**Product:** a six-axis robot arm for arc welding, standing on the floor of a welding cell.

**Who needs it and why**
- Makers of vehicle frames, farm machinery and steel furniture weld long parts that a short arm can't cover in one clamping.
- Torch cables that snag on fixtures stop their lines.

**Use**
- Reach 2,010 mm to the wrist centre; payload 10 kg, centred up to 70 mm ahead of the tool flange and 70 mm off its axis.
- Works all round its base, with no dead sector.
- Turn, shoulder and elbow at least 170°/s; wrist axes at least 360°/s.
- Repeatability ±0.1 mm.
- Holds any pose with the power off.
- Torch cables up to 45 mm thick must not snag or whip, and the wire must feed steadily.
- Welding current 350 A at 60% duty.
- Spatter, grinding dust and fumes all day.

**Must fit**
- Cell base plate: four M16 threads on a 335 mm square.
- Our torch mounts: 62 mm spigot, eight M4 on a 56 mm circle, one 4 mm pin.
- Our servo cabinet: 200 V, 2 kW on average, two size 10 B plugs. Amplifiers and stop circuits stay there.
- Our four-roll wire feeder: 24 V, 4.2 kg.

**Limits**
- No more than 320 kg with all that is mounted on it but the torch, for customers' lifting gear.
- Build cost no more than €9,000, without cabinet, feeder and torch.
- 2,000 a year.

**Making**
- We machine, cut gears, grind, work sheet metal, paint and assemble. Foundries, forges, die casters, moulders, extruders, press shops, heat treaters, platers and electronics firms supply us, as do the usual bearing, motor and reducer makers.

## Design

**What 10 kg at two metres asks**

The worst static case is the arm stretched out level. With estimated masses, the moment about the shoulder is 55 kg × 0.35 m + 37 × 0.84 + 14.5 × 1.52 + 3.3 × 1.9 + 10 × 2.04 ≈ 99 kg m, or 970 N m before wiring. The same sum about the elbow gives about 300 N m.

At the bend axis, 100 mm behind the flange, the payload's lever is √(170² + 70²) = 184 mm. That makes 18 N m, and the wrist's own weight adds about 2. Twist needs 98 N × 0.07 m = 7 N m.

**Getting the reach and keeping the torch cable out of the way**

1. **Links.** The shoulder stands 150 mm ahead of the turn axis and 505 mm up. The lower arm is 760 mm long. The roll axis lies 200 mm above the elbow, and the wrist centre 1,082 mm along it. Reach is 150 + 760 + √(200² + 1,082²) = 2,010 mm.

2. **Elbow motor at the elbow.** A parallel link would keep this motor low, but it adds joints and limits how far the arm folds. The motor weighs 7.1 kg, which costs the shoulder 7.1 × 9.81 × 0.76 = 53 N m out of 1,200. I accept that.

3. **Torch cable through the upper arm.** Outside, the cable would swing into fixtures. Inside, it needs a hollow roll shaft, wrist and flange. The guide tube and flange have 50 mm bores, and the wrist's ears stand 66 mm apart.

4. **Feeder behind the elbow, on the roll axis.** A feeder on a stand would need a long, dragging torch cable. Here the wire runs straight into the arm, for about 30 N m at the shoulder.

5. **Wrist motors in the fork root.** Each is 122 mm long and the prongs are 122 mm apart. End to end they would need 244 mm, so they lie one behind the other, above the cable. Belts in the prongs carry their motion forward.

**Six drives**

Cycloidal reducers drive the three large axes. Worm gears of such ratios waste much of the 2 kW allowance and wear into backlash.

| Axis | Ratio | Needs, N m | Rated, N m | Top speed | Motor, rpm |
|---|---|---|---|---|---|
| Turn | 125 | acceleration | 950 | 197°/s | 4,100 |
| Shoulder | 151 | 970 | 1,200 | 190°/s | 4,780 |
| Elbow | 120 | 300 | 540 | 210°/s | 4,200 |
| Roll | 80 | 20 | 35 | 410°/s | 5,470 |
| Bend | 80 | 20 | 22 | 410°/s | 5,470 |
| Twist | 50.6 | 7 | 10 | 610°/s | 5,150 |

The three large motors may run to 5,000 rpm, the others to 6,000.

6. **Turn.** The harness rises through the middle, so the motor stands 110 mm aside. A 25-tooth pinion drives an 85-tooth hollow centre gear. A pipe with a 56 mm bore keeps grease off the cables.

7. **Shoulder.** The motor lies on the axis and drives the reducer directly, which saves a gear stage. The harness therefore crosses outside the hub. Eighteen M10 screws hold the arm: at 40 kN each and a friction of 0.1 they carry 4,800 N m, against a peak of 3,200.

8. **Elbow.** Nine M10 on a 43 mm radius carry 1,550 N m on the same terms, against a peak of 1,400. That is close for an assumed friction and preload: scatter and settling in the aluminium have to be worked out, and screws added if the joint can slip. Their hardened washers lower the pressure on the aluminium from 377 to 183 N/mm².

9. **Roll.** The motor and planetary gearbox stand 81 mm off the axis and drive an 80-tooth hollow shaft. At the narrowest place 12 mm is left round the guide tube for the wrist cables. A jack screw slides the gearbox into mesh. Two preloaded angular contact bearings carry the upper arm.

10. **Bend and twist.** A flat strain wave reducer with a crossed roller bearing locates the wrist on one prong; a floating ball bearing supports it on the other. Twist ends in a hypoid ring gear, which leaves the flange hollow.

**A full circle that still has a stop**

11. **Turn stop.** A fixed stop would leave a dead sector. A dog that swings between two buffers lets the head pass 180° either way before it is stopped.

12. **Shoulder and elbow stops.** They act half a degree past the range. At the shoulder, a 3 mm polyurethane face at 110 mm radius can yield no more than 1.6°. A thick buffer could let the arm reach the deck. Two pins in the roll shaft meet a third in the housing.

**Iron below, aluminium above**

13. **Iron for base, turning head and lower arm.** It is cheap and stiffer than aluminium, and the base and head load no joint above them. The cost aim decides this.

14. **Aluminium A356 for the main castings from the elbow outward.** One kilogram at the wrist centre costs the shoulder 18 N m.

15. **Shared motors.** Turn and shoulder use the same 3 kW motor, bend and twist the same 150 W motor. This too serves the cost aim.

**Welding current and spatter**

16. **Lead.** 350 A at 60% duty heats like 350 × √0.6 = 271 A. Four 25 mm² cores carry it at 2.7 A/mm² and twist more easily than one thick core.

17. **Protection.** Loose spatter-proof cloth covers the harness at shoulder and elbow. A sealed guard closes the motor bay. An insulating foot under the feeder keeps welding current out of the bearings.

**Making 2,000 a year**

- **Sand casting, then milling:** base (grey iron); turning head and lower arm (ductile iron); elbow housing and wrist housing (A356). Cores form the cable ways. Most machined faces carry 3 mm of stock on iron and 2 mm on aluminium.
- **Gravity die casting, then milling:** extension and fork, with sand cores.
- **Die casting, A380:** dome cover, outlet hood and two fork covers. They are hollow shells, with drafted walls mostly 2.5 to 3 mm thick.
- **Laser cutting:** bottom, deck, back, duct, cheek and gear covers, box lid, connector plate, motor plates, rating plate and swinging dog. Flat parts need no tools.
- **Laser cutting and bending:** cable saddles and feeder bracket.
- **Stamping:** tie brackets. Eight an arm make 16,000 a year, which pays for a die.
- **Turning, 42CrMo4:** the two pinions, the twist wheel and the roll and twist shafts, all hobbed and hardened; also tool flange, roll flange, centre pipe and pinion retainer.
- **Turning, 6061 aluminium:** roll ring, nose ring, twist housing, bend cap, guide collar and roll motor adapter.
- **Others:** motor guard moulded in PBT-GF30; guide tube sawn from polyamide; shoulder stop dog milled from S355; battery board in FR4.
- **Bought:** motors with brakes and absolute encoders, reducers, hypoid set, bearings, seals, belts, pulleys, stop blocks, sockets, sleeves and feeder.

**Cables**

The harness runs from the rear plate under the base floor, up the centre pipe and into a free loop in the head. From there it crosses the shoulder hub, the lower arm's tunnel and the elbow hub to the dome. The outer welding lead runs separately through rubber-lined saddles, so it can be changed alone.

**Assembly and service**

1. Fit pipe, buffers and swinging dog to the base. Fit centre gear and reducer to the head, lower it on and bolt it from below.
2. Fit the turn motor, shoulder reducer, stop dog and shoulder motor, then the lower arm and elbow reducer.
3. Build the elbow housing with roll shaft, bearings and extension on a bench. Bolt it on and fit its motor.
4. Add the fork, the bench-built wrist, its drives and the belts.
5. Lay the harness. Fit the roll gearbox and set its mesh, then fit guide tube, roll motor and feeder.
6. Fit sleeves, covers and welding lead; grease; set the zeros with a gauge in the reamed holes.

**Check against the brief**

The first two weak spots below call for changes that the model doesn't show yet; it can't be released until both are made.

- Reach: met, 2,010 mm.
- Payload: met at rest by calculation, but still open at bend. Its 20 of 22 N m rests on an estimated wrist weight and leaves out the torch cable's stiffness; both have to be measured. Fast moves at full load are to be tested.
- Full circle: met, ±180°; the larger turn stop has to keep it.
- Hard stops: missed. Those of turn, shoulder and elbow are too weak to halt the arm at full load and top speed.
- Speeds: met, 190°/s and 410°/s at the slowest axes, against 170 and 360. Top speeds lie above the motors' 3,000 rpm rating point, so duty is to be tested.
- Repeatability: to be tested.
- Holding without power: met by calculation. The shoulder brake holds 12 × 151 = 1,812 N m, the elbow's 960, roll's 51, bend's 38 and twist's 24, before friction, each above its need in the table. Turn carries no weight.
- Torch cable: met for room, with 50 mm bores for 45 mm cables; wear and wire feed to be tested.
- Welding current: missed. The cores are thick enough, but they bend too tightly to last. Once they are relaid, heating is to be tested.
- Spatter and dust: to be tested.
- Base plate, torch mount, feeder and cabinet plugs: met, with four M16 on a 335 mm square; a 62 mm spigot, eight M4 on 56 mm and a 4 mm pin hole; a seat and 24 V wiring for the 4.2 kg feeder; and two 10 B sockets. Average power: to be tested.
- Mass: met, 285 of 320 kg with feeder and lead. The castings have no lifting eyes yet; eyes or sling points have to be settled.
- Cost: not costed; the build has to be priced against €9,000 before release. Iron castings, shared motors and untooled flat covers serve it.
- Volume: the processes suit 2,000 a year.

**Weak spots, accepted but for the first three**

- The welding cores bend tighter than usual: an estimated 28 mm in the head, where 45 is normal, and 21 mm outside at the elbow. The outer lead is a wearing part. Broken strands would run hot at 271 A, so both runs must be relaid with no bend under 45 mm, and the 22 mm thick outer lead with none under six times its thickness, about 130 mm, where it moves; this may take a larger outlet hood, and the wider loop at the elbow has to be checked against fixtures.
- At peak torque the shoulder buffer sees 3,200 / 0.11 = 29 kN. The dog meets it over about 13 × 19 mm, which makes nearly 120 N/mm². That would crush the polyurethane, so even this load needs a larger face. The stops are meant for teaching speed; the controller must stop faster runs. Should it fail, the stops themselves must halt the arm at full load and top speed, as ISO 10218-1 asks. By the masses above, the outstretched arm brings ½ × 120 kg m² × (3.32 rad/s)² ≈ 660 J to the shoulder stop, or 220 kN over its 3 mm. Turn, shoulder and elbow need larger stops of metal that yields, with dogs and screws to match, and shoulder and elbow may lose some range.
- Bend and twist have no hard stops, so only the controller's limits keep them from overbending or overwinding the torch cable. The risk assessment must decide whether to add stops.
- To change the encoder battery, the welding lug must come off and the connector plate be drawn out.

design.py (build123d, millimetres) builds the pieces and their assembly, and ends with product, the parts list, where each made piece names the folder of its shop programs. Its other words: bodies: what moves as one, the first standing still; joins: how the copies of a body hold; joints: a tree, each at 0 in the pose drawn; couples: gears, screws, belts and cables; followers: pushed along until they touch; order: each copy with the way it comes from, and how far; show: about six seconds of the product at work; stands: false if it is held, hung or bolted down; mounted: what a wall, door or bench holds; pushed: stays until it is moved on; slings: cloth or cord fast to two bodies; part_of: the larger machine; yearly: how many are made in a year; spec: the ratings, loads, sizes and flows of such a product; drives: what moves each axis; tools: tool points with their payload; harnesses: wires and cables with their ends, holds and runs, cut to length; tolerances: datums, sizes and fits that matter, by piece. Part 1 of 5:

FILE: design.py
"""Six-axis arc welding robot with a hollow wrist: 2,010 mm reach, 10 kg payload."""

import math
from functools import cache
from typing import NamedTuple

from build123d import *


def curves(*points):
    """The circles that round the corners (u, v, radius) of a line, for use in an outline."""
    circles = []
    for before, (u, v, r), after in zip(points, points[1:], points[2:]):
        a, b = (Vector(u, v) - Vector(before[:2])).normalized(), (Vector(after[:2]) - Vector(u, v)).normalized()
        r = math.copysign(r, a.cross(b).Z)
        centre = Vector(u, v) + Vector(0, 0, 1).cross(a + b) * (r / (1 + a.dot(b)))
        circles.append((centre.X, centre.Y, r))
    return circles


def rounded(*corners):
    """An outline through corners (u, v, radius)."""
    return curves(corners[-1], *corners, corners[0])


# ---------------------------------------------------------------- links and pose
# Each link has x forward and y across. An outline is a chain of circles (u, v, r), anticlockwise;
# r < 0 is a hollow curve. A turned profile is a ring of (r, z) or (r, z, chamfer).
SHOULDER_X, SHOULDER_Z = 150, 505
ARM_LENGTH, ROLL_Z, WRIST_X, FLANGE_X = 760, 200, 1082, 100
POSE = {"turn": 20, "shoulder": -35.5, "elbow": -15.2, "roll": 0, "bend": -92, "twist": 0}
RANGE = {"turn": (-180, 180), "shoulder": (-105, 155), "elbow": (-86, 160), "roll": (-150, 150), "bend": (-135, 90), "twist": (-210, 210)}
DRAFT, IRON_STOCK, BORE_STOCK, ALLOY_STOCK, LEAD_IN = 1.2, 3, 5, 2, 0.5

# ---------------------------------------------------------------- base
FOOT_W, FOOT_H, FOOT_R, ANCHOR_PITCH, ANCHOR_D = 375, 22, 20, 335, 18
ANCHOR_L = FOOT_H + 3  # the anchors are ISO 4762 M16 x 60, drawn down to the floor only
DRUM_R, RIM_R, RIM_Z0, RIM_Z1 = 200, 222, 165, 190
FOOT_RELIEF_W = 200  # the base stands on its four corners
FRONT_LUG_R0, FRONT_LUG_R1, FRONT_LUG_Z, FRONT_LUG_ARC = 228, 240, 203, 70
REAR_LUG_R, REAR_LUG_Z, REAR_LUG_ARC = 254, 178, 44
BOX_X, BOX_W, BOX_H, BOX_BAND = -333, 236, 137, 29
TOP_BOX_X, TOP_BOX_Y0, TOP_BOX_Y1, TOP_BOX_Z = -246, -24, 96, 203
BASE_WALL, BASE_FLOOR_Z0, BASE_FLOOR_Z1, BASE_BOSS_Z = 8, 62, 77, 58
BOTTOM_COVER_D, BOTTOM_RECESS = 362, 6

# ---------------------------------------------------------------- turning head
DECK = [(104, -175, 20), (0, 0, 200), (60, 175, 20), (-102, 175, 20), (0, 0, 222), (-102, -175, 20)]
DECK_Z0, DECK_Z1, DECK_COVER_Z, DECK_COVER_T = 194, 270, 272, 5
DECK_COVER = [(-52, -165, 26), (-52, -104, 26), (-72, -56, -22), (-120, 152, 26), (0, 0, 218), (-100, -165, 26)]
DECK_RISE = [(240, 292), (122, 296, 120), (70, 308, 40), (37, 308, 40), (-50, 252, 30), (-240, 252)]
# The upright's sections: z, x from and to, y from and to, how square its rear and its front are, and how far it follows the deck's rise
UPRIGHT = [(266, -112, 197, -104, 72, 5, 3.2, 1), (272, -97, 198, -86, 58, 5, 3.4, 1), (283, -85, 200, -70, 48, 5.5, 3.6, 0.9), (300, -75, 206, -59, 43, 6, 3.8, 0.7),
           (324, -64, 214, -53, 40, 6, 4, 0.4), (354, -51, 226, -49, 39, 6, 4, 0.1), (388, -37, 244, -46, 38, 6, 4.2, 0), (424, -21, 263, -45, 38, 6, 4.6, 0),
           (460, -6, 276, -45, 38, 6, 5, 0), (496, 8, 279, -45, 38, 6, 5, 0), (530, 20, 276, -45, 38, 6, 5, 0)]
HUB_R, HUB_Y0, HUB_Y1, HUB_EDGE = 142, -47, 40, 14
TOP_LUG_X0, TOP_LUG_X1, TOP_LUG_Z = 132, 209, 666
POCKET_X0, POCKET_X1, POCKET_Y, POCKET_R = 62, 96, -150, 36
POCKET = [(x, POCKET_Y, POCKET_R) for x in (POCKET_X0, POCKET_X1)]
HEAD_WALL, DECK_FLOOR_Z = 7, 206
WELL_W, WELL_Y, WELL_R = 146, 43, 26
HEAD_WINDOW = (112, 322, 23)
HOOD_X0, HOOD_X1, HOOD_Y, HOOD_W, HOOD_H = -146, -96, 104, 56, 48
HOOD_ACCESS_D = 28  # a socket wrench reaches the welding stud through it
DECK_FLAT_Y, DECK_PORT, DECK_THREADS = -195, (-92, 228), [(-68, 252), (-33, 252)]

# ---------------------------------------------------------------- lower arm
ARM = [(0, 0, 129), *curves((112, 62), (25, 225, 400), (20, 585, 400), (82, 735)), (0, ARM_LENGTH, 89),
       *curves((-89, 760), (-88, 672, 300), (-112, 545, 300), (-110, 84, 100), (-126, 34))]
ARM_INNER_Y, ARM_FLOOR_Y, ARM_HUB_Y, ARM_WAIST_Y, ARM_EDGE, ARM_DRAFT = -62, -71, -106, -165, 15, 1.5
ARM_RAMPS = (40, 240, 535, 790)
ARM_FLANGE_R, ARM_FLANGE_Y = 104, -80
ARM_TOP_LUG, ARM_JACK_ANGLE = 72, -45  # a screw in the flange's jacking thread pushes the reducer out
# Each scoop has an outline (x, z) and a floor (y, z), which rises from the tunnel in the waist to a hub.
SCOOPS = [(rounded((-92, 10, 26), (122, 10, 26), (22, 200, 200), (12, 245, 26), (-97, 245, 26)), [(-113, -20), (ARM_HUB_Y, 125, 80), (ARM_FLOOR_Y, 195, 60), (ARM_FLOOR_Y, 270)]),
          (rounded((-101, 520, 26), (7, 520, 26), (9, 590, 200), (102, 815, 26), (-76, 815, 26), (-75, 672, 200)), [(ARM_FLOOR_Y, 500), (ARM_FLOOR_Y, 590, 150), (-105, 685, 150), (-113, 840)])]
SCOOP_DRAFT, SCOOP_FILLET, SCOOP_LIP = 4, 16, 3
ARM_WALL, ARM_DISHES = 7, [(0, 36, 32), (ARM_LENGTH, 75, 40)]
TUNNEL = [(228, -84, 2, -3, 14), (250, -84, 2, -3, 14), (275, -101, 14, 1, 10), (490, -102, 11, 1, 10), (515, -88, -4, -3, 14), (537, -88, -4, -3, 14)]  # z, x to x, floor, corner
ARM_SADDLES = [(-36, 270, 4), (-49, 490, -6)]
ARM_THREADS = [(-3, 498), (-3, 516)]

# ---------------------------------------------------------------- elbow housing
STRUT = [(0, 0, 112), (264, 146, 30), (236, 196, 28), (176, 190, 28), (126, 140, -20), (-14, 89, 24)]
STRUT_Y0, STRUT_Y1, STRUT_EDGE = -48, 46, 20
NECK_R, NECK_X = 75, 305
GEAR_CASE = [(172, 152, 28), (256, 156, 32), (236, 238, 52), (176, 258, 32)]
DOME_Y, DOME_H, DOME_WALL = -120, 54, 3
DOME = rounded((140, 62, 24), (212, 130, 26), (274, 134, 36), (276, 277, 44), (164, 277, 32), (160, 194, 26), (84, 122, 24))
SPOUT_X, SPOUT_Z, SPOUT_ANGLE, SPOUT_L, SPOUT_W, SPOUT_H = 140, 118, 43, 56, 80, 57
DOME_SCREWS = [(222, 136), (258, 260), (168, 248)]
DOME_POCKET = [(234, 162, 12), (256, 162, 12), (256, 172, 12), (234, 168, 12)]
BACK_X, BACK_COVER_T = 138, 5
BACK = [(0, ROLL_Z, 73), (-56, 262, 16), (-93, 256, 22), (-93, 166, 22)]
BACK_OPENING = [(0, ROLL_Z, 59), (-58, 260, 11), (-93, 255, 16), (-93, 174, 16)]
PARTITION_X0, PARTITION_X1 = 215, 228
FEEDER_SEAT, FEEDER_SEAT_Z = rounded((-70, -39, 25), (37, -39, 25), (37, 39, 25), (-70, 39, 25)), 116

# ---------------------------------------------------------------- upper arm and wrist
RING_X = 335
EXTENSION_X0, EXTENSION_X1, TUBE_R, TUBE_BORE_R = 337, 715, 48, 42
BELL_X0, BELL_X1, FLARE_X0, FLARE_X1 = 366, 432, 662, 708
CHEEK = [(380, 0, 31), (634, 0, 31)]
CHEEK_Y = 70
DUCT_X0, DUCT_X1, DUCT_W, DUCT_Z = 352, 690, 64, 66
COVER_T = 2
PRONG = [*curves((718, 96), (718, -9, 24), (772, -15, 24), (800, 7, 40), (880, 3, 100), (1032, -38, 60), (1056, -47)), (WRIST_X, 0, 52),
         *curves((1078, 52), (1046, 49, 60), (862, 93, 150), (718, 96, 24), (718, -9))]
PRONG_Y0, PRONG_FLOOR_Y, PRONG_Y1, PRONG_RIM = 61, 68, 78, 10
FORK_COVER_H, FORK_COVER_WALL = 14, 2.5
FORK_COVER_SCREWS = [(725.5, 22), (782, 4), (866, 6.5), (951, -16), (1026, -30), (1026, 46), (951, 65), (866, 84), (784, 89), (725.5, 66)]
ROOT_X, BRIDGE_X = 727, 872
FORK_TOOLING_HOLES, FORK_SCREW_ANGLES = [(872, 50), (1010, 12)], (18, 66, 114, 162)
ARCH = [(719, -90), (744, -56), (776, -12), (800, 8), (800, 80), (700, 80), (700, -90)]
BRIDGE, BRIDGE_R = [(842, 88), (940, 62)], 50  # the underside of the bridge between the prongs, and the corners of its front
GUARD_Z, GUARD_T, GUARD_W, GUARD_X0, GUARD_X1, GUARD_R, GUARD_NOSE_R, GUARD_DRAFT, GUARD_GAP = 29, 2.5, 120, 735, 866, 10, 14, 1, 3
GUARD_SKIRT = [(GUARD_X0, -20), (758, -20, 10), (783, 6, 60), (815, 15, 150), (885, 23, 120), (924, 37, 8)]
GUARD_BAR, GUARD_BAR_H, GUARD_SEAL_X, GUARD_SQUEEZE, GUARD_TIP = (835, 845), 8, 899, 0.6, 10
NOSE_R, NOSE_X0, NOSE_X1, NOSE_RING_D, NOSE_RING_T = 59, 32, 88, 105, 9
EAR_Y, GEAR_EAR_Y, DRIVE_EAR_Y = 33, -56, 58
PASSAGE_D, TOOL_SPIGOT_D, TOOL_CIRCLE = 50, 62, 56

# ---------------------------------------------------------------- drives
TURN_REDUCER_Z, TURN_REGISTER_H, TURN_MOTOR_Z, TURN_GEAR_Z = 80, 8, 226, 166
TURN_MODULE, TURN_PINION_TEETH, CENTRE_GEAR_TEETH, TURN_REDUCER_RATIO = 2, 25, 85, 36.75
TURN_OFFSET = TURN_MODULE * (TURN_PINION_TEETH + CENTRE_GEAR_TEETH) / 2
PIPE_D, PIPE_BORE = 62, 56
SHOULDER_REDUCER_Y, SHOULDER_MOTOR_Y, SHOULDER_RATIO = -68, 42, 151
ELBOW_REDUCER_Y, ELBOW_MOTOR_Y, ELBOW_RATIO = 10, 48, 120
ROLL_MODULE, ROLL_PINION_TEETH, ROLL_SHAFT_TEETH, ROLL_GEARBOX_RATIO = 1.5, 28, 80, 28
ROLL_OFFSET, ROLL_DRIVE_ANGLE = ROLL_MODULE * (ROLL_PINION_TEETH + ROLL_SHAFT_TEETH) / 2, 18
ROLL_GEAR_X, ROLL_GEAR_W, ROLL_GEARBOX_L, ROLL_BOLT_CIRCLE = 232, 16, 102, 90
GEARBOX_R, GEARBOX_BORE_R, ADAPTER_L, ADAPTER_RIM, ADAPTER_CIRCLE = 28, 16, 14, 6, 41
GEARBOX_NOSE_D, GEARBOX_SLIDE, GEARBOX_O_RING = 46, 0.5, 49  # a jack screw pushes the gearbox into mesh until the play is gone; then its four screws are tightened
ROLL_SHAFT_X, ROLL_BORE_R, ROLL_WAIST_R, ROLL_PILOT = 217, 40, 54, 3
ROLL_BEARING_X0, ROLL_BEARING_X1, ROLL_SHIM = 277, 311, (100.1, 108, 0.5)  # back to back; the shim is picked to preload them
GUIDE_D, GUIDE_X, GUIDE_PLAY, COLLAR_D, COLLAR_L, COLLAR_CIRCLE = 54, 117, 0.6, 79, 12, 67
WRIST_MOTOR_Z, MOTOR_PLATE_T = 60, 3
MOTOR_PLATE = [(-13, -33, 7), (-7, -33, 7), (28, -16, 7), (28, 14, 7), (-12, 12, 10)]
MOTOR_SLOTS = [(-10, -34), (28, -16), (28, 12)]
BELT_PITCH, BELT_W, PULLEY_TEETH, BEND_BELT, TWIST_BELT, PULLEY_Y = 3, 6, 24, 738, 642, 77
BEND_RATIO, HYPOID_RATIO = 80, 45
TWIST_MODULE, TWIST_SHAFT_TEETH, TWIST_WHEEL_TEETH, TWIST_GEAR_Y, TWIST_GEAR_W = 1, 48, 54, 49, 6
HYPOID_X, HYPOID_Z = 45, -24
RETAINER_D, RETAINER_T, RETAINER_CIRCLE, PINION_SHIM = 40, 2.2, 31, (16, 21.9, 0.2)  # the shim sets the hypoid's tooth contact
RING_GEAR_SHIM = (70.1, 75, 0.2)  # picked to set the hypoid's backlash
WHEEL_HUB_R, WHEEL_RELIEF, WHEEL_RECESS, END_WASHER_T = 8, 1.7, 4.5, 1.9
TIP_BORE, TIP_FLANGE_D, TIP_CIRCLE, CASE_FLANGE_T, CAP_T, CAP_H = 72, 90, 82, 4, 2.5, 8
TRUNNION_R, TRUNNION_T, TRUNNION_SHOULDER, TRUNNION_SCREWS, TRUNNION_DOWELS = 32, 3.5, 7.5, (40, 96, 152), (68, -124)
GENERATOR_BEARINGS_Y, GENERATOR_SHIM = (44, 66), (16, 18.9, 0.5)  # the shim is picked to take up the wave generator's end play
TIP_FACES = [(-1, 75), (1, PRONG_FLOOR_Y)]
GEAR_EAR = [(0, 0, 38), (HYPOID_X, HYPOID_Z, 38), (66, 22, 16)]
DRIVE_EAR = [(0, 0, 40), (66, -22, 16), (66, 22, 16)]
ROLL_BEARING, FLANGE_BEARING, CENTRE_BEARING, TRUNNION_BEARING = (100, 125, 13), (70, 86, 8), (75, 95, 10), (55, 72, 9)
TWIST_BEARING, EAR_BEARING, PINION_BEARING, GENERATOR_BEARING = (17, 26, 5), (15, 28, 7), (8, 22, 11), (10, 19, 5)
SEALS = {"Pipe": (62, 75, 8), "Roll": (110, 128, 9), "Roll shaft": (100, 110, 5), "Bend": (10, 18, 4), "Twist": (20, 28, 4), "Sleeve": (54, 62, 4), "Flange": (64, 74, 6)}
FLANGE_BEARING_X, TIGHT, SLIP = 74, 0.02, 0.04  # SLIP: the play a side of a made spigot
CLAMP_GAP = 0.2  # a ring that clamps a bearing stays so far off its housing; liquid gasket fills the gap
CORD, GROOVE_DEPTH, GROOVE_W = 2, 1.55, 2.7  # O-rings to ISO 3601, squeezed by a fifth
CARRIER_O_RINGS = {"Turn": 118, "Shoulder": 80, "Elbow": 112}
TURN_GREASE_R, ARM_GREASE_R, GREASE_O_RING = 52, 64, 13
ELBOW_DOWEL_R, ELBOW_DOWEL_ANGLE, SPOT_D = 46, 60, 16  # the register centres the carrier, and a diamond pin clocks it
PIN_SHANK_L, PIN_HEAD_L = 31.5, 13.5  # the pin is pressed into the housing, and the motor's spigot shuts it in

# ---------------------------------------------------------------- stops and zero holes
# Each stop is met a little past the end of the axis' range. The turn's dog swings between two buffers, so that the head turns a full circle.
# The shoulder's dog stands on the reducer's flange under two of its screws, and runs in a groove of the lower arm's hub, with a buffer at each end.
# At shoulder and elbow the buffer is a thin face on a steel block, between milled faces, so that the arm stops short of the deck and of the roll motor.
OVERRUN, STOP_GAP, ELBOW_DOGS = 0.5, 2.5, (-80, -122)
BUFFER_FACE, STOP_CUT_W, STOP_CUT_R = 3, 12, 5.5
SHOULDER_DOG_ANGLE, SHOULDER_DOG_ARC, SHOULDER_DOG_H, SHOULDER_DOG_SINK = 247.5, 35, 28, 10
STOP_GROOVE_R0, STOP_GROOVE_R1, STOP_GROOVE_Y = 97, 123, -79
SWING_DOG = [(0, 0, 18), (20, 36, 8), (0, 78, 10), (-20, 36, 8)]
SWING_Y, SWING_Z, SWING_T, SWING_PLAY, SWING_PIN_D, SWING_ANGLE = 170, 100, 15, 1.2, 16, 23
TURN_BUFFER_D, TURN_BUFFER_Z0, TURN_BUFFER_Z1, STRIKER_W, STRIKER_Z = 25, 124, 158, 30, 163
ROLL_STOP_X, ROLL_STOP_D, ROLL_DOG_R, ROLL_DOG_ANGLE = 266, 12, 61.5, 15
# An encoder is zeroed with a gauge in two reamed holes, one on each side of its joint: the elbow at its first dog's angle, the other axes at 0.
TURN_ZERO_Z, ROLL_ZERO_X, BEND_ZERO_Y = (180, 220), (296, 343), (42, 68)

# ---------------------------------------------------------------- welding equipment and fittings
LEAD_D, LINER_T, SADDLE_W, SADDLE_L, SADDLE_T, SADDLE_PITCH = 22, 1, 26, 66, 1.5, 48
# Two loose cloth sleeves shield the harness from spatter. Their centre lines (x, y, z, radius) lie on the head, the lower arm and the elbow housing.
LOWER_SLEEVE = {"head": [(73, -153, 238, 19), (94, -159, 292, 24), (116, -167, 340, 25), (134, -171, 392, 27), (141, -170, 449, 27), (131, -165, 501, 27)],
                "lower arm": [(-10, -156, 69, 27), (-15, -142, 141, 24), (-26, -128, 199, 26), (-33, -124, 248, 24)]}
UPPER_SLEEVE = {"lower arm": [(-49, -124, 518, 22), (-48, -128, 581, 25), (-47, -140, 643, 28), (-35, -151, 700, 30), (-4, -156, 748, 30), (39, -155, 784, 31), (96, -150, 813, 31)],
                "elbow housing": [(138, -146, 116, 26), (166, -148, 142, 20)]}
CLOTH_T, FOLD_PITCH, FOLD_TILTS, FOLD_TURN = 0.8, 24, (14, -10, 7, -15, 10, 0, -8), 140
FOLD = [(0, 3), (0.25, 0), (0.65, 0.4)]  # share of the pitch, and half the depth of the crease there; it fades toward the other side
SLEEVE_TIES = {2: (-1, -22), 7: (1, 0)}  # the points of the lower sleeve to which the welding lead is tied: the way that it leaves, and how far round it lies
SLEEVE_TIE_R, SLEEVE_TIE_W, SLEEVE_TIE_T, SLEEVE_TIE_SPLAY, CUFF_LAP = 22, 4.8, 1.3, 3, 8
BRACKET_X0, BRACKET_X1, BRACKET_W, BRACKET_H, BRACKET_T = -140, 22, 80, 38, 3
BRACKET_SLOT = [(6, 28, 2), (10, 28, 2)]
TIE_W, TIE_FOOT, TIE_H, TIE_T, TIE_BAR_L, TIE_BAR_W = 15, 16.5, 44, 3, 38, 12
TOOTHED_T = 0.8  # toothed washers cut through the paint under each earth terminal
BOARD_L, BOARD_W, BOARD_T, BOARD_HOLES, STANDOFF_H = 60, 56, 1.6, [(-25, -23), (25, -23), (25, 23), (-25, 23)], 10
PLATE_T, RATING_PLATE_T = 4, 0.5
SERVICE_LOOP = 80  # once the welding lug is off, the connector plate draws out, still plugged, for a change of battery


class Reducer(NamedTuple):
    """Cycloidal reducer; z runs from the carrier's face into the case."""

    flange_d: float
    body_d: float
    hub_d: float
    bore: float
    flange_z0: float
    flange_z1: float
    length: float
    circle: float
    crank_r: float


class Motor(NamedTuple):
    """Servo motor; z runs from the flange face along the shaft."""

    square: float
    spigot_d: float
    spigot_h: float
    shaft_d: float
    shaft_l: float
    stator_l: float
    brake_l: float
    encoder_l: float
    circle: float


class Stop(NamedTuple):
    """A dog meets a buffer whose block lies against a cast lug, between two radii."""

    r0: float
    r1: float
    dog_w: float
    buffer_l: float
    lug_l: float
    face_y: float
    buffer_t: float


SHOULDER_STOP = Stop(100, 120, 0, 24, 70, STOP_GROOVE_Y, 16)
ELBOW_STOP = Stop(112, 138, 24, 30, 20, STRUT_Y0, 11)
BUFFER_SEAT = [(ELBOW_STOP.r0, 0), (ELBOW_STOP.r1 - 9, 0), (ELBOW_STOP.r1 - 2, 32), (ELBOW_STOP.r1 - 2, 50), (ELBOW_STOP.r0, 50)]  # under the elbow's upper buffer
TURN_REDUCER = Reducer(250, 199, 176, 71, 22, 47, 72, 233, 62)
SHOULDER_REDUCER = Reducer(238, 200, 176, 46, 20, 40, 84, 220, 50)
ELBOW_REDUCER = Reducer(208, 160, 136, 46, 50, 70, 88, 192, 42)
MAIN_MOTOR = Motor(130, 110, 6, 24, 58, 130, 46, 36, 145)
ELBOW_MOTOR = MAIN_MOTOR._replace(stator_l=92)
ROLL_MOTOR = Motor(80, 50, 3, 14, 30, 28, 14, 11, 70)  # flat and round, with both sockets in a box underneath
ROLL_BOX_L, ROLL_BOX_W, ROLL_BOX_H, ROLL_SOCKETS = 37, 44, 62, {"brake": (50, 11, -25), "encoder": (50, -11, -9)}
ROLL_HOOD, ROLL_HOOD_L = rounded((-19, 18, 8), (17, 18, 8), (17, 35, 8), (-19, 35, 8)), 32  # the hood on its encoder lies inboard, so that it passes the lower arm
WRIST_MOTOR = Motor(40, 30, 2.5, 8, 16, 68, 32, 22, 46)
SOCKET_CAP_H, SOCKET_CAP_W = 7, 12  # of the wrist motors

# Metric coarse threads: pitch, clearance hole (ISO 273), counterbore, cap head (ISO 4762), key
METRIC = {3: (0.5, 3.4, 6.5, 5.5, 2.5), 4: (0.7, 4.5, 8, 7, 3), 5: (0.8, 5.5, 10, 8.5, 4), 6: (1, 6.6, 11, 10, 5), 8: (1.25, 9, 15, 13, 6),
          10: (1.5, 11, 18, 16, 8), 12: (1.75, 13.5, 20, 18, 10), 16: (2, 18, 26, 24, 14)}
BUTTON = {3: (5.7, 1.65, 2), 4: (7.6, 2.2, 2.5), 5: (9.5, 2.75, 3)}  # ISO 7380: head, height, key
SUNK_HEAD, SUNK_KEY = 6.72, 2  # ISO 10642 M3
KEYS = {8: (2, 1), 14: (5, 2.3), 16: (5, 2.3), 24: (8, 3.3)}  # DIN 6885: width, depth in the hub

X, Y, Z = Vector(1, 0, 0), Vector(0, 1, 0), Vector(0, 0, 1)
ON_FACE = (Align.CENTER, Align.CENTER, Align.MIN)


# ================================================================ sketching and features
def polar(r, angle, u=0, v=0):
    return u + r * math.cos(math.radians(angle)), v + r * math.sin(math.radians(angle))


def ring(circle, count, start=0, u=0, v=0, skip=()):
    """Points on a bolt circle."""
    return [polar(circle / 2, start + 360 * k / count, u, v) for k in range(count) if k not in skip]


def groups(r, start, spread, u=0, v=0):
    """Three groups of bolts, as on the carrier of a cycloidal reducer."""
    return [polar(r, start + 120 * k + a, u, v) for k in range(3) for a in spread]


def tilted(angle):
    """A direction in a link's x-z plane."""
    return Vector(math.cos(math.radians(angle)), 0, math.sin(math.radians(angle)))


def level(z):
    """Sketch plane (x, y)."""
    return Plane.XY.offset(z)


def side(y):
    """Sketch plane (x, z); it faces -y."""
    return Plane.XZ.offset(-y)


def across(x, z=0):
    """Sketch plane (y, z); it faces +x."""
    return Plane((x, 0, z), x_dir=Y, z_dir=X)


def spots(plane, points):
    return [plane.from_local_coords((u, v, 0)) for u, v in points]


def oblong(u0, u1, v0, v1, r):
    return [(u0 + r, v0 + r, r), (u1 - r, v0 + r, r), (u1 - r, v1 - r, r), (u0 + r, v1 - r, r)]


def arcs_of(chain, grow=0):
    """Start, middle and end of each arc of an outline, and its radius; tangents join them."""
    circles = [(u, v, r + grow) for u, v, r in chain]
    normals = [math.degrees(math.atan2(b[1] - a[1], b[0] - a[0]) - math.acos((a[2] - b[2]) / math.dist(a[:2], b[:2])))
               for a, b in zip(circles, circles[1:] + circles[:1])]
    arcs = []
    for k, (u, v, r) in enumerate(circles):
        way = math.copysign(1, r)
        sweep = way * ((way * (normals[k] - normals[k - 1])) % 360)
        arcs.append(([polar(r, normals[k - 1] + sweep * t, u, v) for t in (0, 0.5, 1)], r))
    return arcs


def outline(chain, plane=Plane.XY, grow=0):
    """Sketch of an outline."""
    if len(chain) == 1:
        (u, v, r), = chain
        return plane * Face(Wire.make_circle(r + grow, Plane((u, v, 0))))
    arcs = [points for points, _ in arcs_of(chain, grow)]
    edges = [e for a, b in zip(arcs, arcs[1:] + arcs[:1]) for e in (Edge.make_three_point_arc(*a), Edge.make_line(a[2], b[0]))]
    return plane * Face(Wire(edges))


def polygon(points, plane=Plane.XY):
    """Sketch through (u, v) or (u, v, corner radius)."""
    face = Face(Wire.make_polygon([p[:2] for p in points]))
    for u, v, r in (p for p in points if len(p) == 3):
        face = face.fillet_2d(r, [face.vertices().sort_by_distance((u, v, 0))[0]])
    return plane * face


def prism(sketch, way):
    return Solid.extrude(sketch, way)


def drafted(chain, plane, up, down=0, edge=0, grow=0, draft=DRAFT):
    """An outline drawn up and down from its parting plane with draft; the far edges are rounded."""
    heights = sorted({-down, 0, up})
    sections = [outline(chain, plane.offset(h), grow - abs(h) * math.tan(math.radians(draft))).outer_wire() for h in heights]
    solid = Solid.make_loft(sections, ruled=True)
    far = [e for e in solid.edges() for h in heights if h and abs(plane.to_local_coords(e @ 0.5).Z - h) < 1e-4]
    return solid.fillet(edge, far) if edge else solid


def full_section(z, x0, x1, y0, y1, rear, front, lift):
    """A level section between an ellipse (2) and a rectangle; both halves lean in from y = 0 by the draft, and lift raises its points."""
    middle, half, edges = (x0 + x1) / 2, (x1 - x0) / 2, []
    for y in (y0, y1):
        points = [Vector(x1, 0)]
        for angle in (9, 20, 32, 45, 58, 73, 90, 107, 122, 135, 148, 160, 171):
            (u, v), power = polar(1, angle), front if angle < 90 else rear
            r = (abs(u) ** power + v**power) ** (-1 / power)
            points.append(Vector(middle + r * u * (half - abs(y) * r * v * math.tan(math.radians(2))), y * r * v))
        points.append(Vector(x0, 0))
        edges.append(Edge.make_spline([p + (z + lift(p.X, p.Y)) * Z for p in points], parameters=list(range(len(points)))))
    return Wire(edges)


def chamfered(profile):
    """A turned profile with its chamfers drawn out."""
    points = []
    for before, here, after in zip(profile[-1:] + profile[:-1], profile, profile[1:] + profile[:1]):
        for other in (before, after) if len(here) == 3 else (None,):
            t = here[2] / math.dist(here[:2], other[:2]) if other else 0
            points.append(tuple(a + t * (b - a) for a, b in zip(here[:2], other or here)))
    return points


def turned(profile, plane=Plane.XY):
    """A profile revolved about the plane's normal."""
    return plane * Solid.revolve(polygon(chamfered(profile), Plane.XZ), 360, Axis.Z)


def blended(profile, plane=Plane.XY, arc=360):
    """A cast profile (r, z, radius) revolved about the plane's normal, evenly to both sides of its x."""
    return plane * Solid.revolve(polygon(profile, Plane.XZ), arc, Axis.Z).rotate(Axis.Z, -arc / 2)


def rod(d, at, way):
    return Solid.make_cylinder(d / 2, Vector(way).length, Plane(at, z_dir=way))


def block(x0, x1, y0, y1, z0, z1, r=2):
    return prism(outline(oblong(x0, x1, y0, y1, r), level(z0)), (z1 - z0) * Z)


def beyond(way, at):
    """All that lies past a face; at is its coordinate on the axis of way."""
    return Plane(way * (at * sum(way)), z_dir=way) * Pos(-1200, -1200) * Solid.make_box(2400, 2400, 300)


def trim(*tools):
    """Cuts one after the other from the part that is being built."""
    for tool in tools:
        add(tool, mode=Mode.SUBTRACT)


def sleeve(bore, d, z0, z1):
    return [(bore / 2, z0), (d / 2, z0), (d / 2, z1), (bore / 2, z1)]


def backlash(module):
    """What is hobbed off a tooth's thickness; the roll gears are drawn as they are set."""
    return 0.01 if module == ROLL_MODULE else 0.05 * module


def teeth(module, count, plane=Plane.XY):
    """Sketch of a 20 degree involute gear with a tooth on +x."""
    pitch, pressure = module * count / 2, math.radians(20)
    base, root, tip = pitch * math.cos(pressure), pitch - 1.25 * module, pitch + module
    foot = max(base, root)

    def half(r):
        roll = math.acos(min(1, base / r))
        thick = (math.pi * module / 2 - backlash(module)) / (2 * pitch)
        return math.degrees(thick + math.tan(pressure) - pressure - math.tan(roll) + roll)

    radii, edges = (foot, (foot + tip) / 2, tip), []
    for k in range(count):
        a, b = 360 * k / count, 360 * (k + 1) / count
        rise, fall = ([polar(r, a + way * half(r)) for r in radii] for way in (-1, 1))
        gap = [fall[0], *([polar(root, a + half(foot)), polar(root, b - half(foot))] if root < foot else []), polar(foot, b - half(foot))]
        edges += [Edge.make_three_point_arc(*rise), Edge.make_line(rise[2], fall[2]), Edge.make_three_point_arc(*fall[::-1])]
        edges += [Edge.make_line(p, q) for p, q in zip(gap, gap[1:])]
    return plane * Face(Wire(edges))


def key(shaft_d, z0, z1, play=0):
    """A parallel key on +x, or without play its keyway."""
    width, depth = KEYS[shaft_d]
    return Solid.make_box(shaft_d / 2 + depth - 10 * play, width - play, z1 - z0, Plane((0, (play - width) / 2, z0)))


def strip(points, thickness, radius, plane):
    """Sketch of bent sheet: points run along its outer corners, and the metal lies to their left."""
    ways = [(Vector(*b) - Vector(*a)).normalized() for a, b in zip(points, points[1:])]
    right, left = [], []
    for point, before, after in zip(points, ways[:1] + ways, ways + ways[-1:]):
        mate = Vector(*point) + Z.cross(before + after) * (thickness / (1 + before.dot(after)))
        turn = before.cross(after).Z
        radii = [(), ()] if abs(turn) < 1e-9 else [(radius + thickness,), (radius,)][:: 1 if turn > 0 else -1]
        right.append((*point, *radii[0]))
        left.append((mate.X, mate.Y, *radii[1]))
    return polygon(right + left[::-1], plane)


# ================================================================ frames
BASE = Location()
HEAD = Rot(Z=POSE["turn"])
LOWER = HEAD * Pos(SHOULDER_X, 0, SHOULDER_Z) * Rot(Y=POSE["shoulder"])
ELBOW = LOWER * Pos(Z=ARM_LENGTH) * Rot(Y=-POSE["elbow"])
UPPER = ELBOW * Pos(Z=ROLL_Z) * Rot(X=POSE["roll"])
WRIST = UPPER * Pos(X=WRIST_X) * Rot(Y=-POSE["bend"])


FRAMES = {
    **dict.fromkeys(["base", "swinging dog"], BASE),
    **dict.fromkeys(["head", "turn motor shaft", "centre gear", "shoulder motor shaft"], HEAD),
    "lower arm": LOWER,
    **dict.fromkeys(["elbow housing", "elbow motor shaft", "roll pinion", "roll motor shaft"], ELBOW),
    **dict.fromkeys(["upper arm", "wave generator", "bend motor shaft", "twist motor shaft"], UPPER),
    **dict.fromkeys(["wrist", "twist shaft", "hypoid pinion", "flange"], WRIST),
}


def along(chain, inset, points):
    """The places nearest to points on a line inside an outline, to half a millimetre."""
    line = outline(chain, grow=-inset).outer_wire()
    return [tuple(round(2 * c) / 2 for c in tuple(line.closest_points(Vertex(u, v, 0))[0])[:2]) for u, v in points]


def motor_x(belt):
    return WRIST_X - math.sqrt(((belt - PULLEY_TEETH * BELT_PITCH) / 2) ** 2 - WRIST_MOTOR_Z**2)


def stop_planes(stop, angles):
    """Where a dog meets its buffer: u runs along the radius through the dog, and the buffer lies to that side of v."""
    return [(Plane((0, stop.face_y, 0), x_dir=tilted(angle + way * OVERRUN), z_dir=-Y), way) for angle, way in zip(angles, (1, -1))]


def stop_cut(stop, v, way):
    """Outline of the milled cut that leaves a stop's face at v, with the metal to that side."""
    return oblong(stop.r0 - STOP_CUT_R, stop.r1 + STOP_CUT_R, *sorted((v, v - way * STOP_CUT_W)), STOP_CUT_R)


# ---------------------------------------------------------------- sizes that follow from others
BEND_MOTOR_X, TWIST_MOTOR_X = motor_x(BEND_BELT), motor_x(TWIST_BELT)
MOTOR_PADS = {way: oblong(x - 25, x + 40, WRIST_MOTOR_Z - 43, WRIST_MOTOR_Z + 24, 9) for way, x in ((1, BEND_MOTOR_X), (-1, TWIST_MOTOR_X))}
PULLEY_D = PULLEY_TEETH * BELT_PITCH / math.pi - 0.76
ROLL_DRIVE = polar(ROLL_OFFSET, 180 - ROLL_DRIVE_ANGLE, 0, ROLL_Z)
GEARBOX_PAD = [(ROLL_DRIVE[0] + y, ROLL_DRIVE[1] + z, r) for y, z, r in ((-9, -34, 9), (9, -34, 9), (0, 0, 29), (9, 34, 9), (-9, 34, 9), (0, 0, 29))]
ROLL_FLANGE_X, ROLL_MOTOR_X = ROLL_BEARING_X1 + ROLL_BEARING[2] + ROLL_SHIM[2], PARTITION_X0 - ROLL_GEARBOX_L - ADAPTER_L
ELBOW_CASE_Y = ELBOW_REDUCER_Y - ELBOW_REDUCER.flange_z1
ARM_JACK = polar(ELBOW_REDUCER.circle / 2 + 3, ARM_JACK_ANGLE, 0, ARM_LENGTH)
SHOULDER_STOPS = stop_planes(SHOULDER_STOP, [SHOULDER_DOG_ANGLE + end + math.copysign(SHOULDER_DOG_ARC / 2, end) for end in RANGE["shoulder"][::-1]])
ELBOW_STOPS = stop_planes(ELBOW_STOP, [dog - end for dog, end in zip(ELBOW_DOGS, RANGE["elbow"])])
SHOULDER_DOG = rounded(*[(*polar(r, way * SHOULDER_DOG_ARC / 2), corner) for r, way, corner in ((101, -1, 2), (120.5, -1, 2), (122, 0, 110), (120.5, 1, 2), (101, 1, 2), (102.4, 0, 60))])
CASE_BOLTS = ring(SHOULDER_REDUCER.circle, 16, -11.25)
ARM_DOGS = [(Plane((0, ARM_INNER_Y, ARM_LENGTH), x_dir=tilted(dog), z_dir=Y), way) for dog, way in zip(ELBOW_DOGS, (1, -1))]
LUG_Y = ARM_INNER_Y + STOP_GAP
# The cuts at the stops' faces: outline, floor and depth
GROOVE_CUTS = [(stop_cut(SHOULDER_STOP, way * SHOULDER_STOP.buffer_l, way), plane, ARM_INNER_Y - STOP_GROOVE_Y) for plane, way in SHOULDER_STOPS]
DOG_CUTS = [(stop_cut(ELBOW_STOP, -way * ELBOW_STOP.dog_w / 2, way), plane, STRUT_Y0 - ARM_INNER_Y) for plane, way in ARM_DOGS]
LUG_CUTS = [(stop_cut(ELBOW_STOP, way * (ELBOW_STOP.dog_w / 2 + ELBOW_STOP.buffer_l), way), plane, STRUT_Y0 - ARM_INNER_Y) for plane, way in ELBOW_STOPS]
ELBOW_ZERO = polar((ELBOW_STOP.r0 + ELBOW_STOP.r1) / 2, ELBOW_DOGS[0])
TURN_BUFFER_X = round(polar(SWING_DOG[2][1], SWING_ANGLE)[1] + SWING_DOG[2][2] + TURN_BUFFER_D / 2, 1)
MESH = math.degrees(math.atan2(HYPOID_Z, HYPOID_X))
GEAR_FLOOR_Y, COLLAR_X = 1 - TWIST_GEAR_Y, BACK_X - BACK_COVER_T - COLLAR_L
ARM_TIES = [(-29, 215), (-48, 550)]
CARRIER_ANGLE, ELBOW_MOTOR_ANGLE = 28, 45
STRUT_WINDOW = (166, 86, 20)
WIRE_SLOT, FORK_SPIGOT_D = oblong(-26, 26, 31, 45, 6), 104
FORK_NOTCHES, DOME_NOTCHES = along(PRONG, PRONG_RIM / 2, FORK_COVER_SCREWS), along(DOME, 6, DOME_SCREWS)
DECK_SCREWS = along(DECK_COVER, 12, [(-40, -172), (-100, -180), (-165, -125), (-200, -50), (-204, 30), (-178, 104), (-116, 164), (-106, 44), (-106, -40), (-42, -98)])
DECK_TOP = DECK_COVER_Z + DECK_COVER_T
DECK_SADDLE = (-112, -124, 28)
HOOD_WINDOW = oblong(HOOD_X0 + 2, HOOD_X1 - 8, HOOD_Y - 22, HOOD_Y + 22, 6)  # in the deck cover; its edges stand clear of the welding cores
CONNECTOR_PLATE = rounded((-114, 4, 6), (114, 4, 6), (114, 132, 6), (93, 132, 4), (93, 200, 6), (-21, 200, 6), (-21, 132, 4), (-114, 132, 6))
PLATE_FACE = BOX_X - PLATE_T
CABINET_SOCKETS, FEEDER_SOCKET, GAS_INLET, WELDING_INLET, BOARD_AT, BATTERY_AT = [(-72, 68), (-22, 68)], (74, 94), (82, 40), (36, 161), (28, 84), (34, 36)
HOOD_SOCKET_Z, VALVE_SCREWS = 24, [(-14, 17), (14, 17)]
GREASE_INLET, VALVE_OUTLET, TORCH_GAS = (82, 63), (0, -19, -10), (36, 27, 0)
GEAR_COVER_Y = GEAR_EAR_Y - COVER_T
PLATE_EARTH, BASE_EARTH = (-47, 110), (-118, 32)
FEED_ROLLS, FEED_ROLL_Z, FEEDER_LEVERS, TERMINAL_X, VALVE = (-88, -38), 15.5, (-123, 0), 34, (-112, FEEDER_SEAT_Z + 12)

# ================================================================ where each copy stands
COPIES = {}


def stand(at=(0, 0, 0), z=Z, x=None):
    return Location(Plane(at, x_dir=x or (Y if abs(z.X) > 0.9 else X), z_dir=z))


def put(name, body, *places):
    COPIES.setdefault(name, []).extend((body, FRAMES[body] * place) for place in places or [Location()])


def places(name):
    return [place for _, place in COPIES[name]]


def put_motor(name, body, shaft, at, z, x, key_way=None):
    for part in ("stator", "brake", "encoder", *["seal"] * (name in ("Main", "Elbow"))):
        put(f"{name} motor {part}", body, stand(at, z, x))
    put(f"{name} motor rotor", shaft, stand(at, z, key_way or x))
    return stand(at, z, key_way or x)


def put_reducer(name, case_body, case, carrier_body, carrier):
    put(f"{name} reducer case", case_body, case)
    put(f"{name} reducer case seal", case_body, case)
    for part in ("carrier", "carrier seal", "discs"):
        put(f"{name} reducer {part}", carrier_body, carrier)
    r = {"Turn": TURN_REDUCER, "Shoulder": SHOULDER_REDUCER, "Elbow": ELBOW_REDUCER}[name].crank_r
    put(f"{name} reducer crankshaft", carrier_body, *[carrier * Pos(u, v) for u, v in ring(2 * r, 3, 60)])


def put_bearing(name, outer_body, inner_body, *spots_):
    put(f"{name} outer ring", outer_body, *spots_)
    COPIES.setdefault(f"{name} inner ring", []).extend((inner_body, FRAMES[outer_body] * place) for place in spots_)


def on_plate(point, inside=False):
    return stand((BOX_X, *point), X, Z) if inside else stand((PLATE_FACE, *point), -X, Z)


SHAFT_SHOULDER, TURN_PINION_L, SHOULDER_INPUT_END = 21, 40, 64
ELBOW_INPUT_END = ELBOW_MOTOR_Y - ELBOW_REDUCER_Y + ELBOW_REDUCER.length

put("Base", "base")
put("Centre pipe", "base", Pos(Z=BASE_BOSS_Z))
put("Pipe bush", "base", stand((0, 0, BASE_BOSS_Z - 3), -Z), Pos(Z=DECK_FLOOR_Z + 2))
put("Swinging dog", "swinging dog", stand((0, SWING_Y + SWING_T / 2, SWING_Z), -Y, tilted(-SWING_ANGLE)))
put("Turn stop buffer", "base", *[Pos(way * TURN_BUFFER_X, SWING_Y, TURN_BUFFER_Z0) for way in (-1, 1)])
put("Bottom cover", "base", Pos(Z=BOTTOM_RECESS - COVER_T))
put("Box lid", "base", Pos(Z=TOP_BOX_Z))
put("Connector plate", "base", across(PLATE_FACE).location)
put("Cabinet socket", "base", *map(on_plate, CABINET_SOCKETS))
put("Feeder socket", "base", on_plate(FEEDER_SOCKET))
put("Welding socket", "base", stand((PLATE_FACE, *WELDING_INLET), -X, Y))
put("Battery board", "base", on_plate(BOARD_AT, True) * Pos(Z=STANDOFF_H - PLATE_T))
put("Board standoff", "base", *[on_plate(BOARD_AT, True) * Pos(u, v, -PLATE_T) for u, v in BOARD_HOLES])
put("Encoder battery", "base", stand((BOX_X, *BATTERY_AT), X, Y))
put("Bulkhead nut", "base", on_plate(GAS_INLET, True), on_plate(GREASE_INLET, True))
put("Grease inlet", "base", on_plate(GREASE_INLET))
put("Gas inlet", "base", on_plate(GAS_INLET))
put("Earth washer", "base", Pos(-141, -177, FOOT_H))
put("Earth lug", "base", places("Earth washer")[0] * Pos(Z=TOOTHED_T) * Rot(Z=180))
put("Bonding washer", "base", on_plate(PLATE_EARTH, True), stand((*BASE_EARTH, BASE_FLOOR_Z0), -Z))
put("Rating plate", "base", Pos(-194, -BOX_W / 2 - 2, -IRON_STOCK) * Rot(X=90 - DRAFT) * Pos(Y=56))

put("Turning head", "head")
put_reducer("Turn", "head", Pos(Z=TURN_REDUCER_Z), "base", Pos(Z=TURN_REDUCER_Z))
put("Turn reducer centre gear", "centre gear", stand((0, 0, TURN_GEAR_Z), Z, Y))
put_bearing("Centre bearing", "head", "centre gear", Pos(Z=TURN_GEAR_Z + 18))
put("Pipe seal", "head", Pos(Z=TURN_GEAR_Z + 29))
shaft = put_motor("Main", "head", "turn motor shaft", (0, TURN_OFFSET, TURN_MOTOR_Z), -Z, X, Y)
put("Turn pinion", "turn motor shaft", shaft * Pos(Z=SHAFT_SHOULDER))
put("Turn pinion washer", "turn motor shaft", shaft * Pos(Z=SHAFT_SHOULDER + TURN_PINION_L))
put("Deck cover", "head", Pos(Z=DECK_COVER_Z))
put("Outlet hood", "head", Pos(HOOD_X0, HOOD_Y, DECK_TOP))
put("Hood plug", "head", Pos(HOOD_X1, HOOD_Y, DECK_TOP) * Rot(Y=88) * Pos(X=-HOOD_SOCKET_Z))
put("Welding socket", "head", stand((HOOD_X0, HOOD_Y, DECK_TOP + HOOD_SOCKET_Z), -X, Y))
put("Cable saddle", "head", Pos(*DECK_SADDLE[:2], DECK_TOP) * Rot(Z=DECK_SADDLE[2]))

put("Lower arm", "lower arm")
put_reducer("Shoulder", "head", stand((SHOULDER_X, SHOULDER_REDUCER_Y, SHOULDER_Z), Y), "lower arm", stand((0, SHOULDER_REDUCER_Y, 0), Y, tilted(CARRIER_ANGLE)))
shaft = put_motor("Main", "head", "shoulder motor shaft", (SHOULDER_X, SHOULDER_MOTOR_Y, SHOULDER_Z), -Y, -Z)
put("Shoulder reducer port seal", "lower arm", stand((0, SHOULDER_REDUCER_Y, 0), Y, tilted(CARRIER_ANGLE)) * Pos(*polar(ARM_GREASE_R, 60)))
put("Shoulder reducer input gear", "shoulder motor shaft", shaft)
put("Cable saddle", "lower arm", *[stand((x, ARM_WAIST_Y, z), -Y, tilted(a)) for x, z, a in ARM_SADDLES])
COPIES["Saddle liner"] = list(COPIES["Cable saddle"])
put("Shoulder stop dog", "head", stand((SHOULDER_X, SHOULDER_REDUCER_Y + SHOULDER_REDUCER.flange_z0, SHOULDER_Z), -Y, tilted(SHOULDER_DOG_ANGLE)))
for name, body, stop, planes, turn in (("Shoulder", "lower arm", SHOULDER_STOP, SHOULDER_STOPS, 180), ("Elbow", "elbow housing", ELBOW_STOP, ELBOW_STOPS, 0)):
    put(f"{name} stop buffer", body, *[plane.location * Pos((stop.r0 + stop.r1) / 2, way * (stop.dog_w + stop.buffer_l) / 2) * Rot(Y=turn, Z=90 - 90 * way) for plane, way in planes])
    COPIES[f"{name} stop block"] = list(COPIES[f"{name} stop buffer"])

put("Elbow housing", "elbow housing")
put_reducer("Elbow", "lower arm", stand((0, ELBOW_REDUCER_Y, ARM_LENGTH), -Y), "elbow housing", stand((0, ELBOW_REDUCER_Y, 0), -Y))
shaft = put_motor("Elbow", "elbow housing", "elbow motor shaft", (0, ELBOW_MOTOR_Y, 0), -Y, tilted(ELBOW_MOTOR_ANGLE))
put("Elbow reducer input gear", "elbow motor shaft", shaft)
put("Dome cover", "elbow housing", side(DOME_Y).location)
put("Back cover", "elbow housing", across(BACK_X - BACK_COVER_T).location)
put("Guide collar", "elbow housing", across(COLLAR_X, ROLL_Z).location)
put("Guide tube", "elbow housing", across(GUIDE_X, ROLL_Z).location)
pinion_way = Vector(0, *polar(1, 180 / ROLL_PINION_TEETH - ROLL_DRIVE_ANGLE))
put("Roll gearbox case", "elbow housing", stand((PARTITION_X0, *ROLL_DRIVE), X))
put("Roll gearbox seal", "elbow housing", stand((PARTITION_X0, *ROLL_DRIVE), -X))
put("Roll gearbox output", "roll pinion", stand((PARTITION_X0, *ROLL_DRIVE), X, pinion_way))
put("Roll pinion", "roll pinion", stand((ROLL_GEAR_X - 1, *ROLL_DRIVE), X, pinion_way))
put("Roll pinion washer", "roll pinion", stand((ROLL_GEAR_X + ROLL_GEAR_W + 1, *ROLL_DRIVE), X))
put("Roll motor adapter", "elbow housing", stand((ROLL_MOTOR_X, *ROLL_DRIVE), X))
shaft = put_motor("Roll", "elbow housing", "roll motor shaft", (ROLL_MOTOR_X, *ROLL_DRIVE), X, -Z)
put("Roll gearbox sun", "roll motor shaft", shaft)
put_bearing("Roll bearing", "elbow housing", "upper arm", *[across(x, ROLL_Z).location for x in (ROLL_BEARING_X0, ROLL_BEARING_X1)])
put("Roll shaft seal", "elbow housing", stand((PARTITION_X1, 0, ROLL_Z), -X))
put("Roll ring", "elbow housing", across(NECK_X, ROLL_Z).location)

put("Roll seal", "elbow housing", across(RING_X - SEALS["Roll"][2], ROLL_Z).location)
put("Feeder bracket", "elbow housing", Pos(Z=FEEDER_SEAT_Z))
for part in ("frame", "motor", "terminal", "outlet", "knob"):
    put(f"Feeder {part}", "elbow housing", Pos(Z=ROLL_Z))
put("Feeder roll", "elbow housing", *[stand((x, -8, ROLL_Z + z), -Y) for x in FEED_ROLLS for z in (-FEED_ROLL_Z, FEED_ROLL_Z)])
LEVERS = [Pos(x, -20, 12) * Rot(Y=-8) for x in FEEDER_LEVERS]
put("Feeder lever", "elbow housing", *[Pos(Z=ROLL_Z) * lever for lever in LEVERS])
for part in ("body", "coil"):
    put(f"Gas valve {part}", "elbow housing", stand((VALVE[0], -BRACKET_W / 2, VALVE[1]), -Y))

put("Roll shaft", "upper arm", stand((ROLL_GEAR_X, 0, 0), X, Vector(0, *polar(1, 180 - ROLL_DRIVE_ANGLE))))
put("Roll shim", "upper arm", across(ROLL_FLANGE_X - ROLL_SHIM[2]).location)
put("Roll flange", "upper arm", across(ROLL_FLANGE_X).location)
put("Extension", "upper arm")
put("Duct cover", "upper arm", Pos(Z=DUCT_Z))
put("Cheek cover", "upper arm", stand((0, -CHEEK_Y, 0), -Y), stand((0, CHEEK_Y, 0), Y))
put("Fork", "upper arm")
put("Right fork cover", "upper arm", stand((0, -PRONG_Y1, 0), -Y))
put("Left fork cover", "upper arm", stand((0, PRONG_Y1, 0), Y))
for part in ("Motor guard", "Guard seal"):
    put(part, "upper arm")
put("Fork plug", "upper arm", *[stand((x, way * (PRONG_FLOOR_Y + ALLOY_STOCK), z), way * Y) for way in (-1, 1) for x, z in FORK_TOOLING_HOLES])
for axis, x, way, driven in (("bend", BEND_MOTOR_X, 1, "wave generator"), ("twist", TWIST_MOTOR_X, -1, "twist shaft")):
    put_motor("Wrist", "upper arm", f"{axis} motor shaft", (x, way * PRONG_FLOOR_Y, WRIST_MOTOR_Z), way * Y, -Z, X)
    put("Motor plate", "upper arm", stand((x, way * PRONG_FLOOR_Y + MOTOR_PLATE_T * (way > 0), WRIST_MOTOR_Z), -Y))
    put("Belt pulley", f"{axis} motor shaft", stand((x, way * PULLEY_Y, WRIST_MOTOR_Z), way * Y))
    put("Belt pulley", driven, stand((WRIST_X * (way > 0), way * PULLEY_Y, 0), way * Y))
    put(f"{axis.title()} belt", "upper arm", stand((x, way * (PULLEY_Y + 1.5), WRIST_MOTOR_Z), way * Y, Vector(WRIST_X - x, 0, -WRIST_MOTOR_Z)))
for part in ("Bend reducer case", "Bend cap"):
    put(part, "upper arm", stand((WRIST_X, PRONG_FLOOR_Y, 0), Y))
put("Bend seal", "upper arm", stand((WRIST_X, PRONG_FLOOR_Y + CAP_H - SEALS["Bend"][2], 0), Y))
for body, x, y in zip(("wrist", "upper arm"), (0, WRIST_X), GENERATOR_BEARINGS_Y):
    put_bearing("Generator bearing", body, "wave generator", stand((x, y, 0), Y))
put("Generator shim", "wrist", stand((0, GENERATOR_BEARINGS_Y[0], 0), -Y))
put("Bend reducer wave generator", "wave generator", stand((WRIST_X, PRONG_FLOOR_Y, 0), Y))
put("Bend reducer output", "wrist", stand((0, PRONG_FLOOR_Y, 0), Y))

# The twist housing is the wrist's second trunnion
TRUNNION = stand((0, GEAR_COVER_Y, 0), -Y)
for part in ("Twist housing", "Twist seal"):
    put(part, "wrist", TRUNNION)
put_bearing("Twist bearing", "wrist", "twist shaft", TRUNNION * Pos(Z=8))
put("Twist circlip", "wrist", TRUNNION * Pos(Z=8 + TWIST_BEARING[2]))
put_bearing("Trunnion bearing", "upper arm", "wrist", Pos(X=WRIST_X) * TRUNNION * Pos(Z=TRUNNION_SHOULDER))

put("Wrist housing", "wrist")
put("Gear cover", "wrist", side(GEAR_EAR_Y).location)
put("Twist shaft", "twist shaft", stand((0, -TWIST_GEAR_Y, 0), -Y, tilted(MESH)))
COPIES["Belt pulley"][-1] = ("twist shaft", places("Twist shaft")[0] * Pos(Z=PULLEY_Y - TWIST_GEAR_Y))
put_bearing("Ear bearing", "wrist", "twist shaft", stand((0, 9 - TWIST_GEAR_Y, 0), -Y))
for part in ("Twist wheel", "Hypoid pinion"):
    put(part, "hypoid pinion", stand((HYPOID_X, -TWIST_GEAR_Y, HYPOID_Z), -Y, tilted(MESH + 180 / TWIST_WHEEL_TEETH)))
COPIES["Pinion key"] = list(COPIES["Twist wheel"])
PINION_SEAT = stand((HYPOID_X, PINION_BEARING[2] - TWIST_GEAR_Y, HYPOID_Z), -Y)
put_bearing("Pinion bearing", "wrist", "hypoid pinion", PINION_SEAT)
put("Pinion shim", "wrist", PINION_SEAT * Pos(Z=-PINION_SHIM[2]))
put("Pinion retainer", "wrist", stand((HYPOID_X, GEAR_FLOOR_Y, HYPOID_Z), -Y))
put("Twist wheel washer", "hypoid pinion", stand((HYPOID_X, -TWIST_GEAR_Y - WHEEL_RECESS, HYPOID_Z), -Y))
for part in ("Tool flange", "Hypoid ring gear"):
    put(part, "flange", across(FLANGE_BEARING_X).location)
put("Ring gear shim", "flange", across(FLANGE_BEARING_X - RING_GEAR_SHIM[2]).location)
put_bearing("Flange bearing", "wrist", "flange", across(FLANGE_BEARING_X).location)
put("Nose ring", "wrist", across(NOSE_X1).location)
put("Flange seal", "wrist", across(NOSE_X1 + 2).location)
put("Sleeve seal", "wrist", stand((NOSE_X0 + 5, 0, 0), -X))
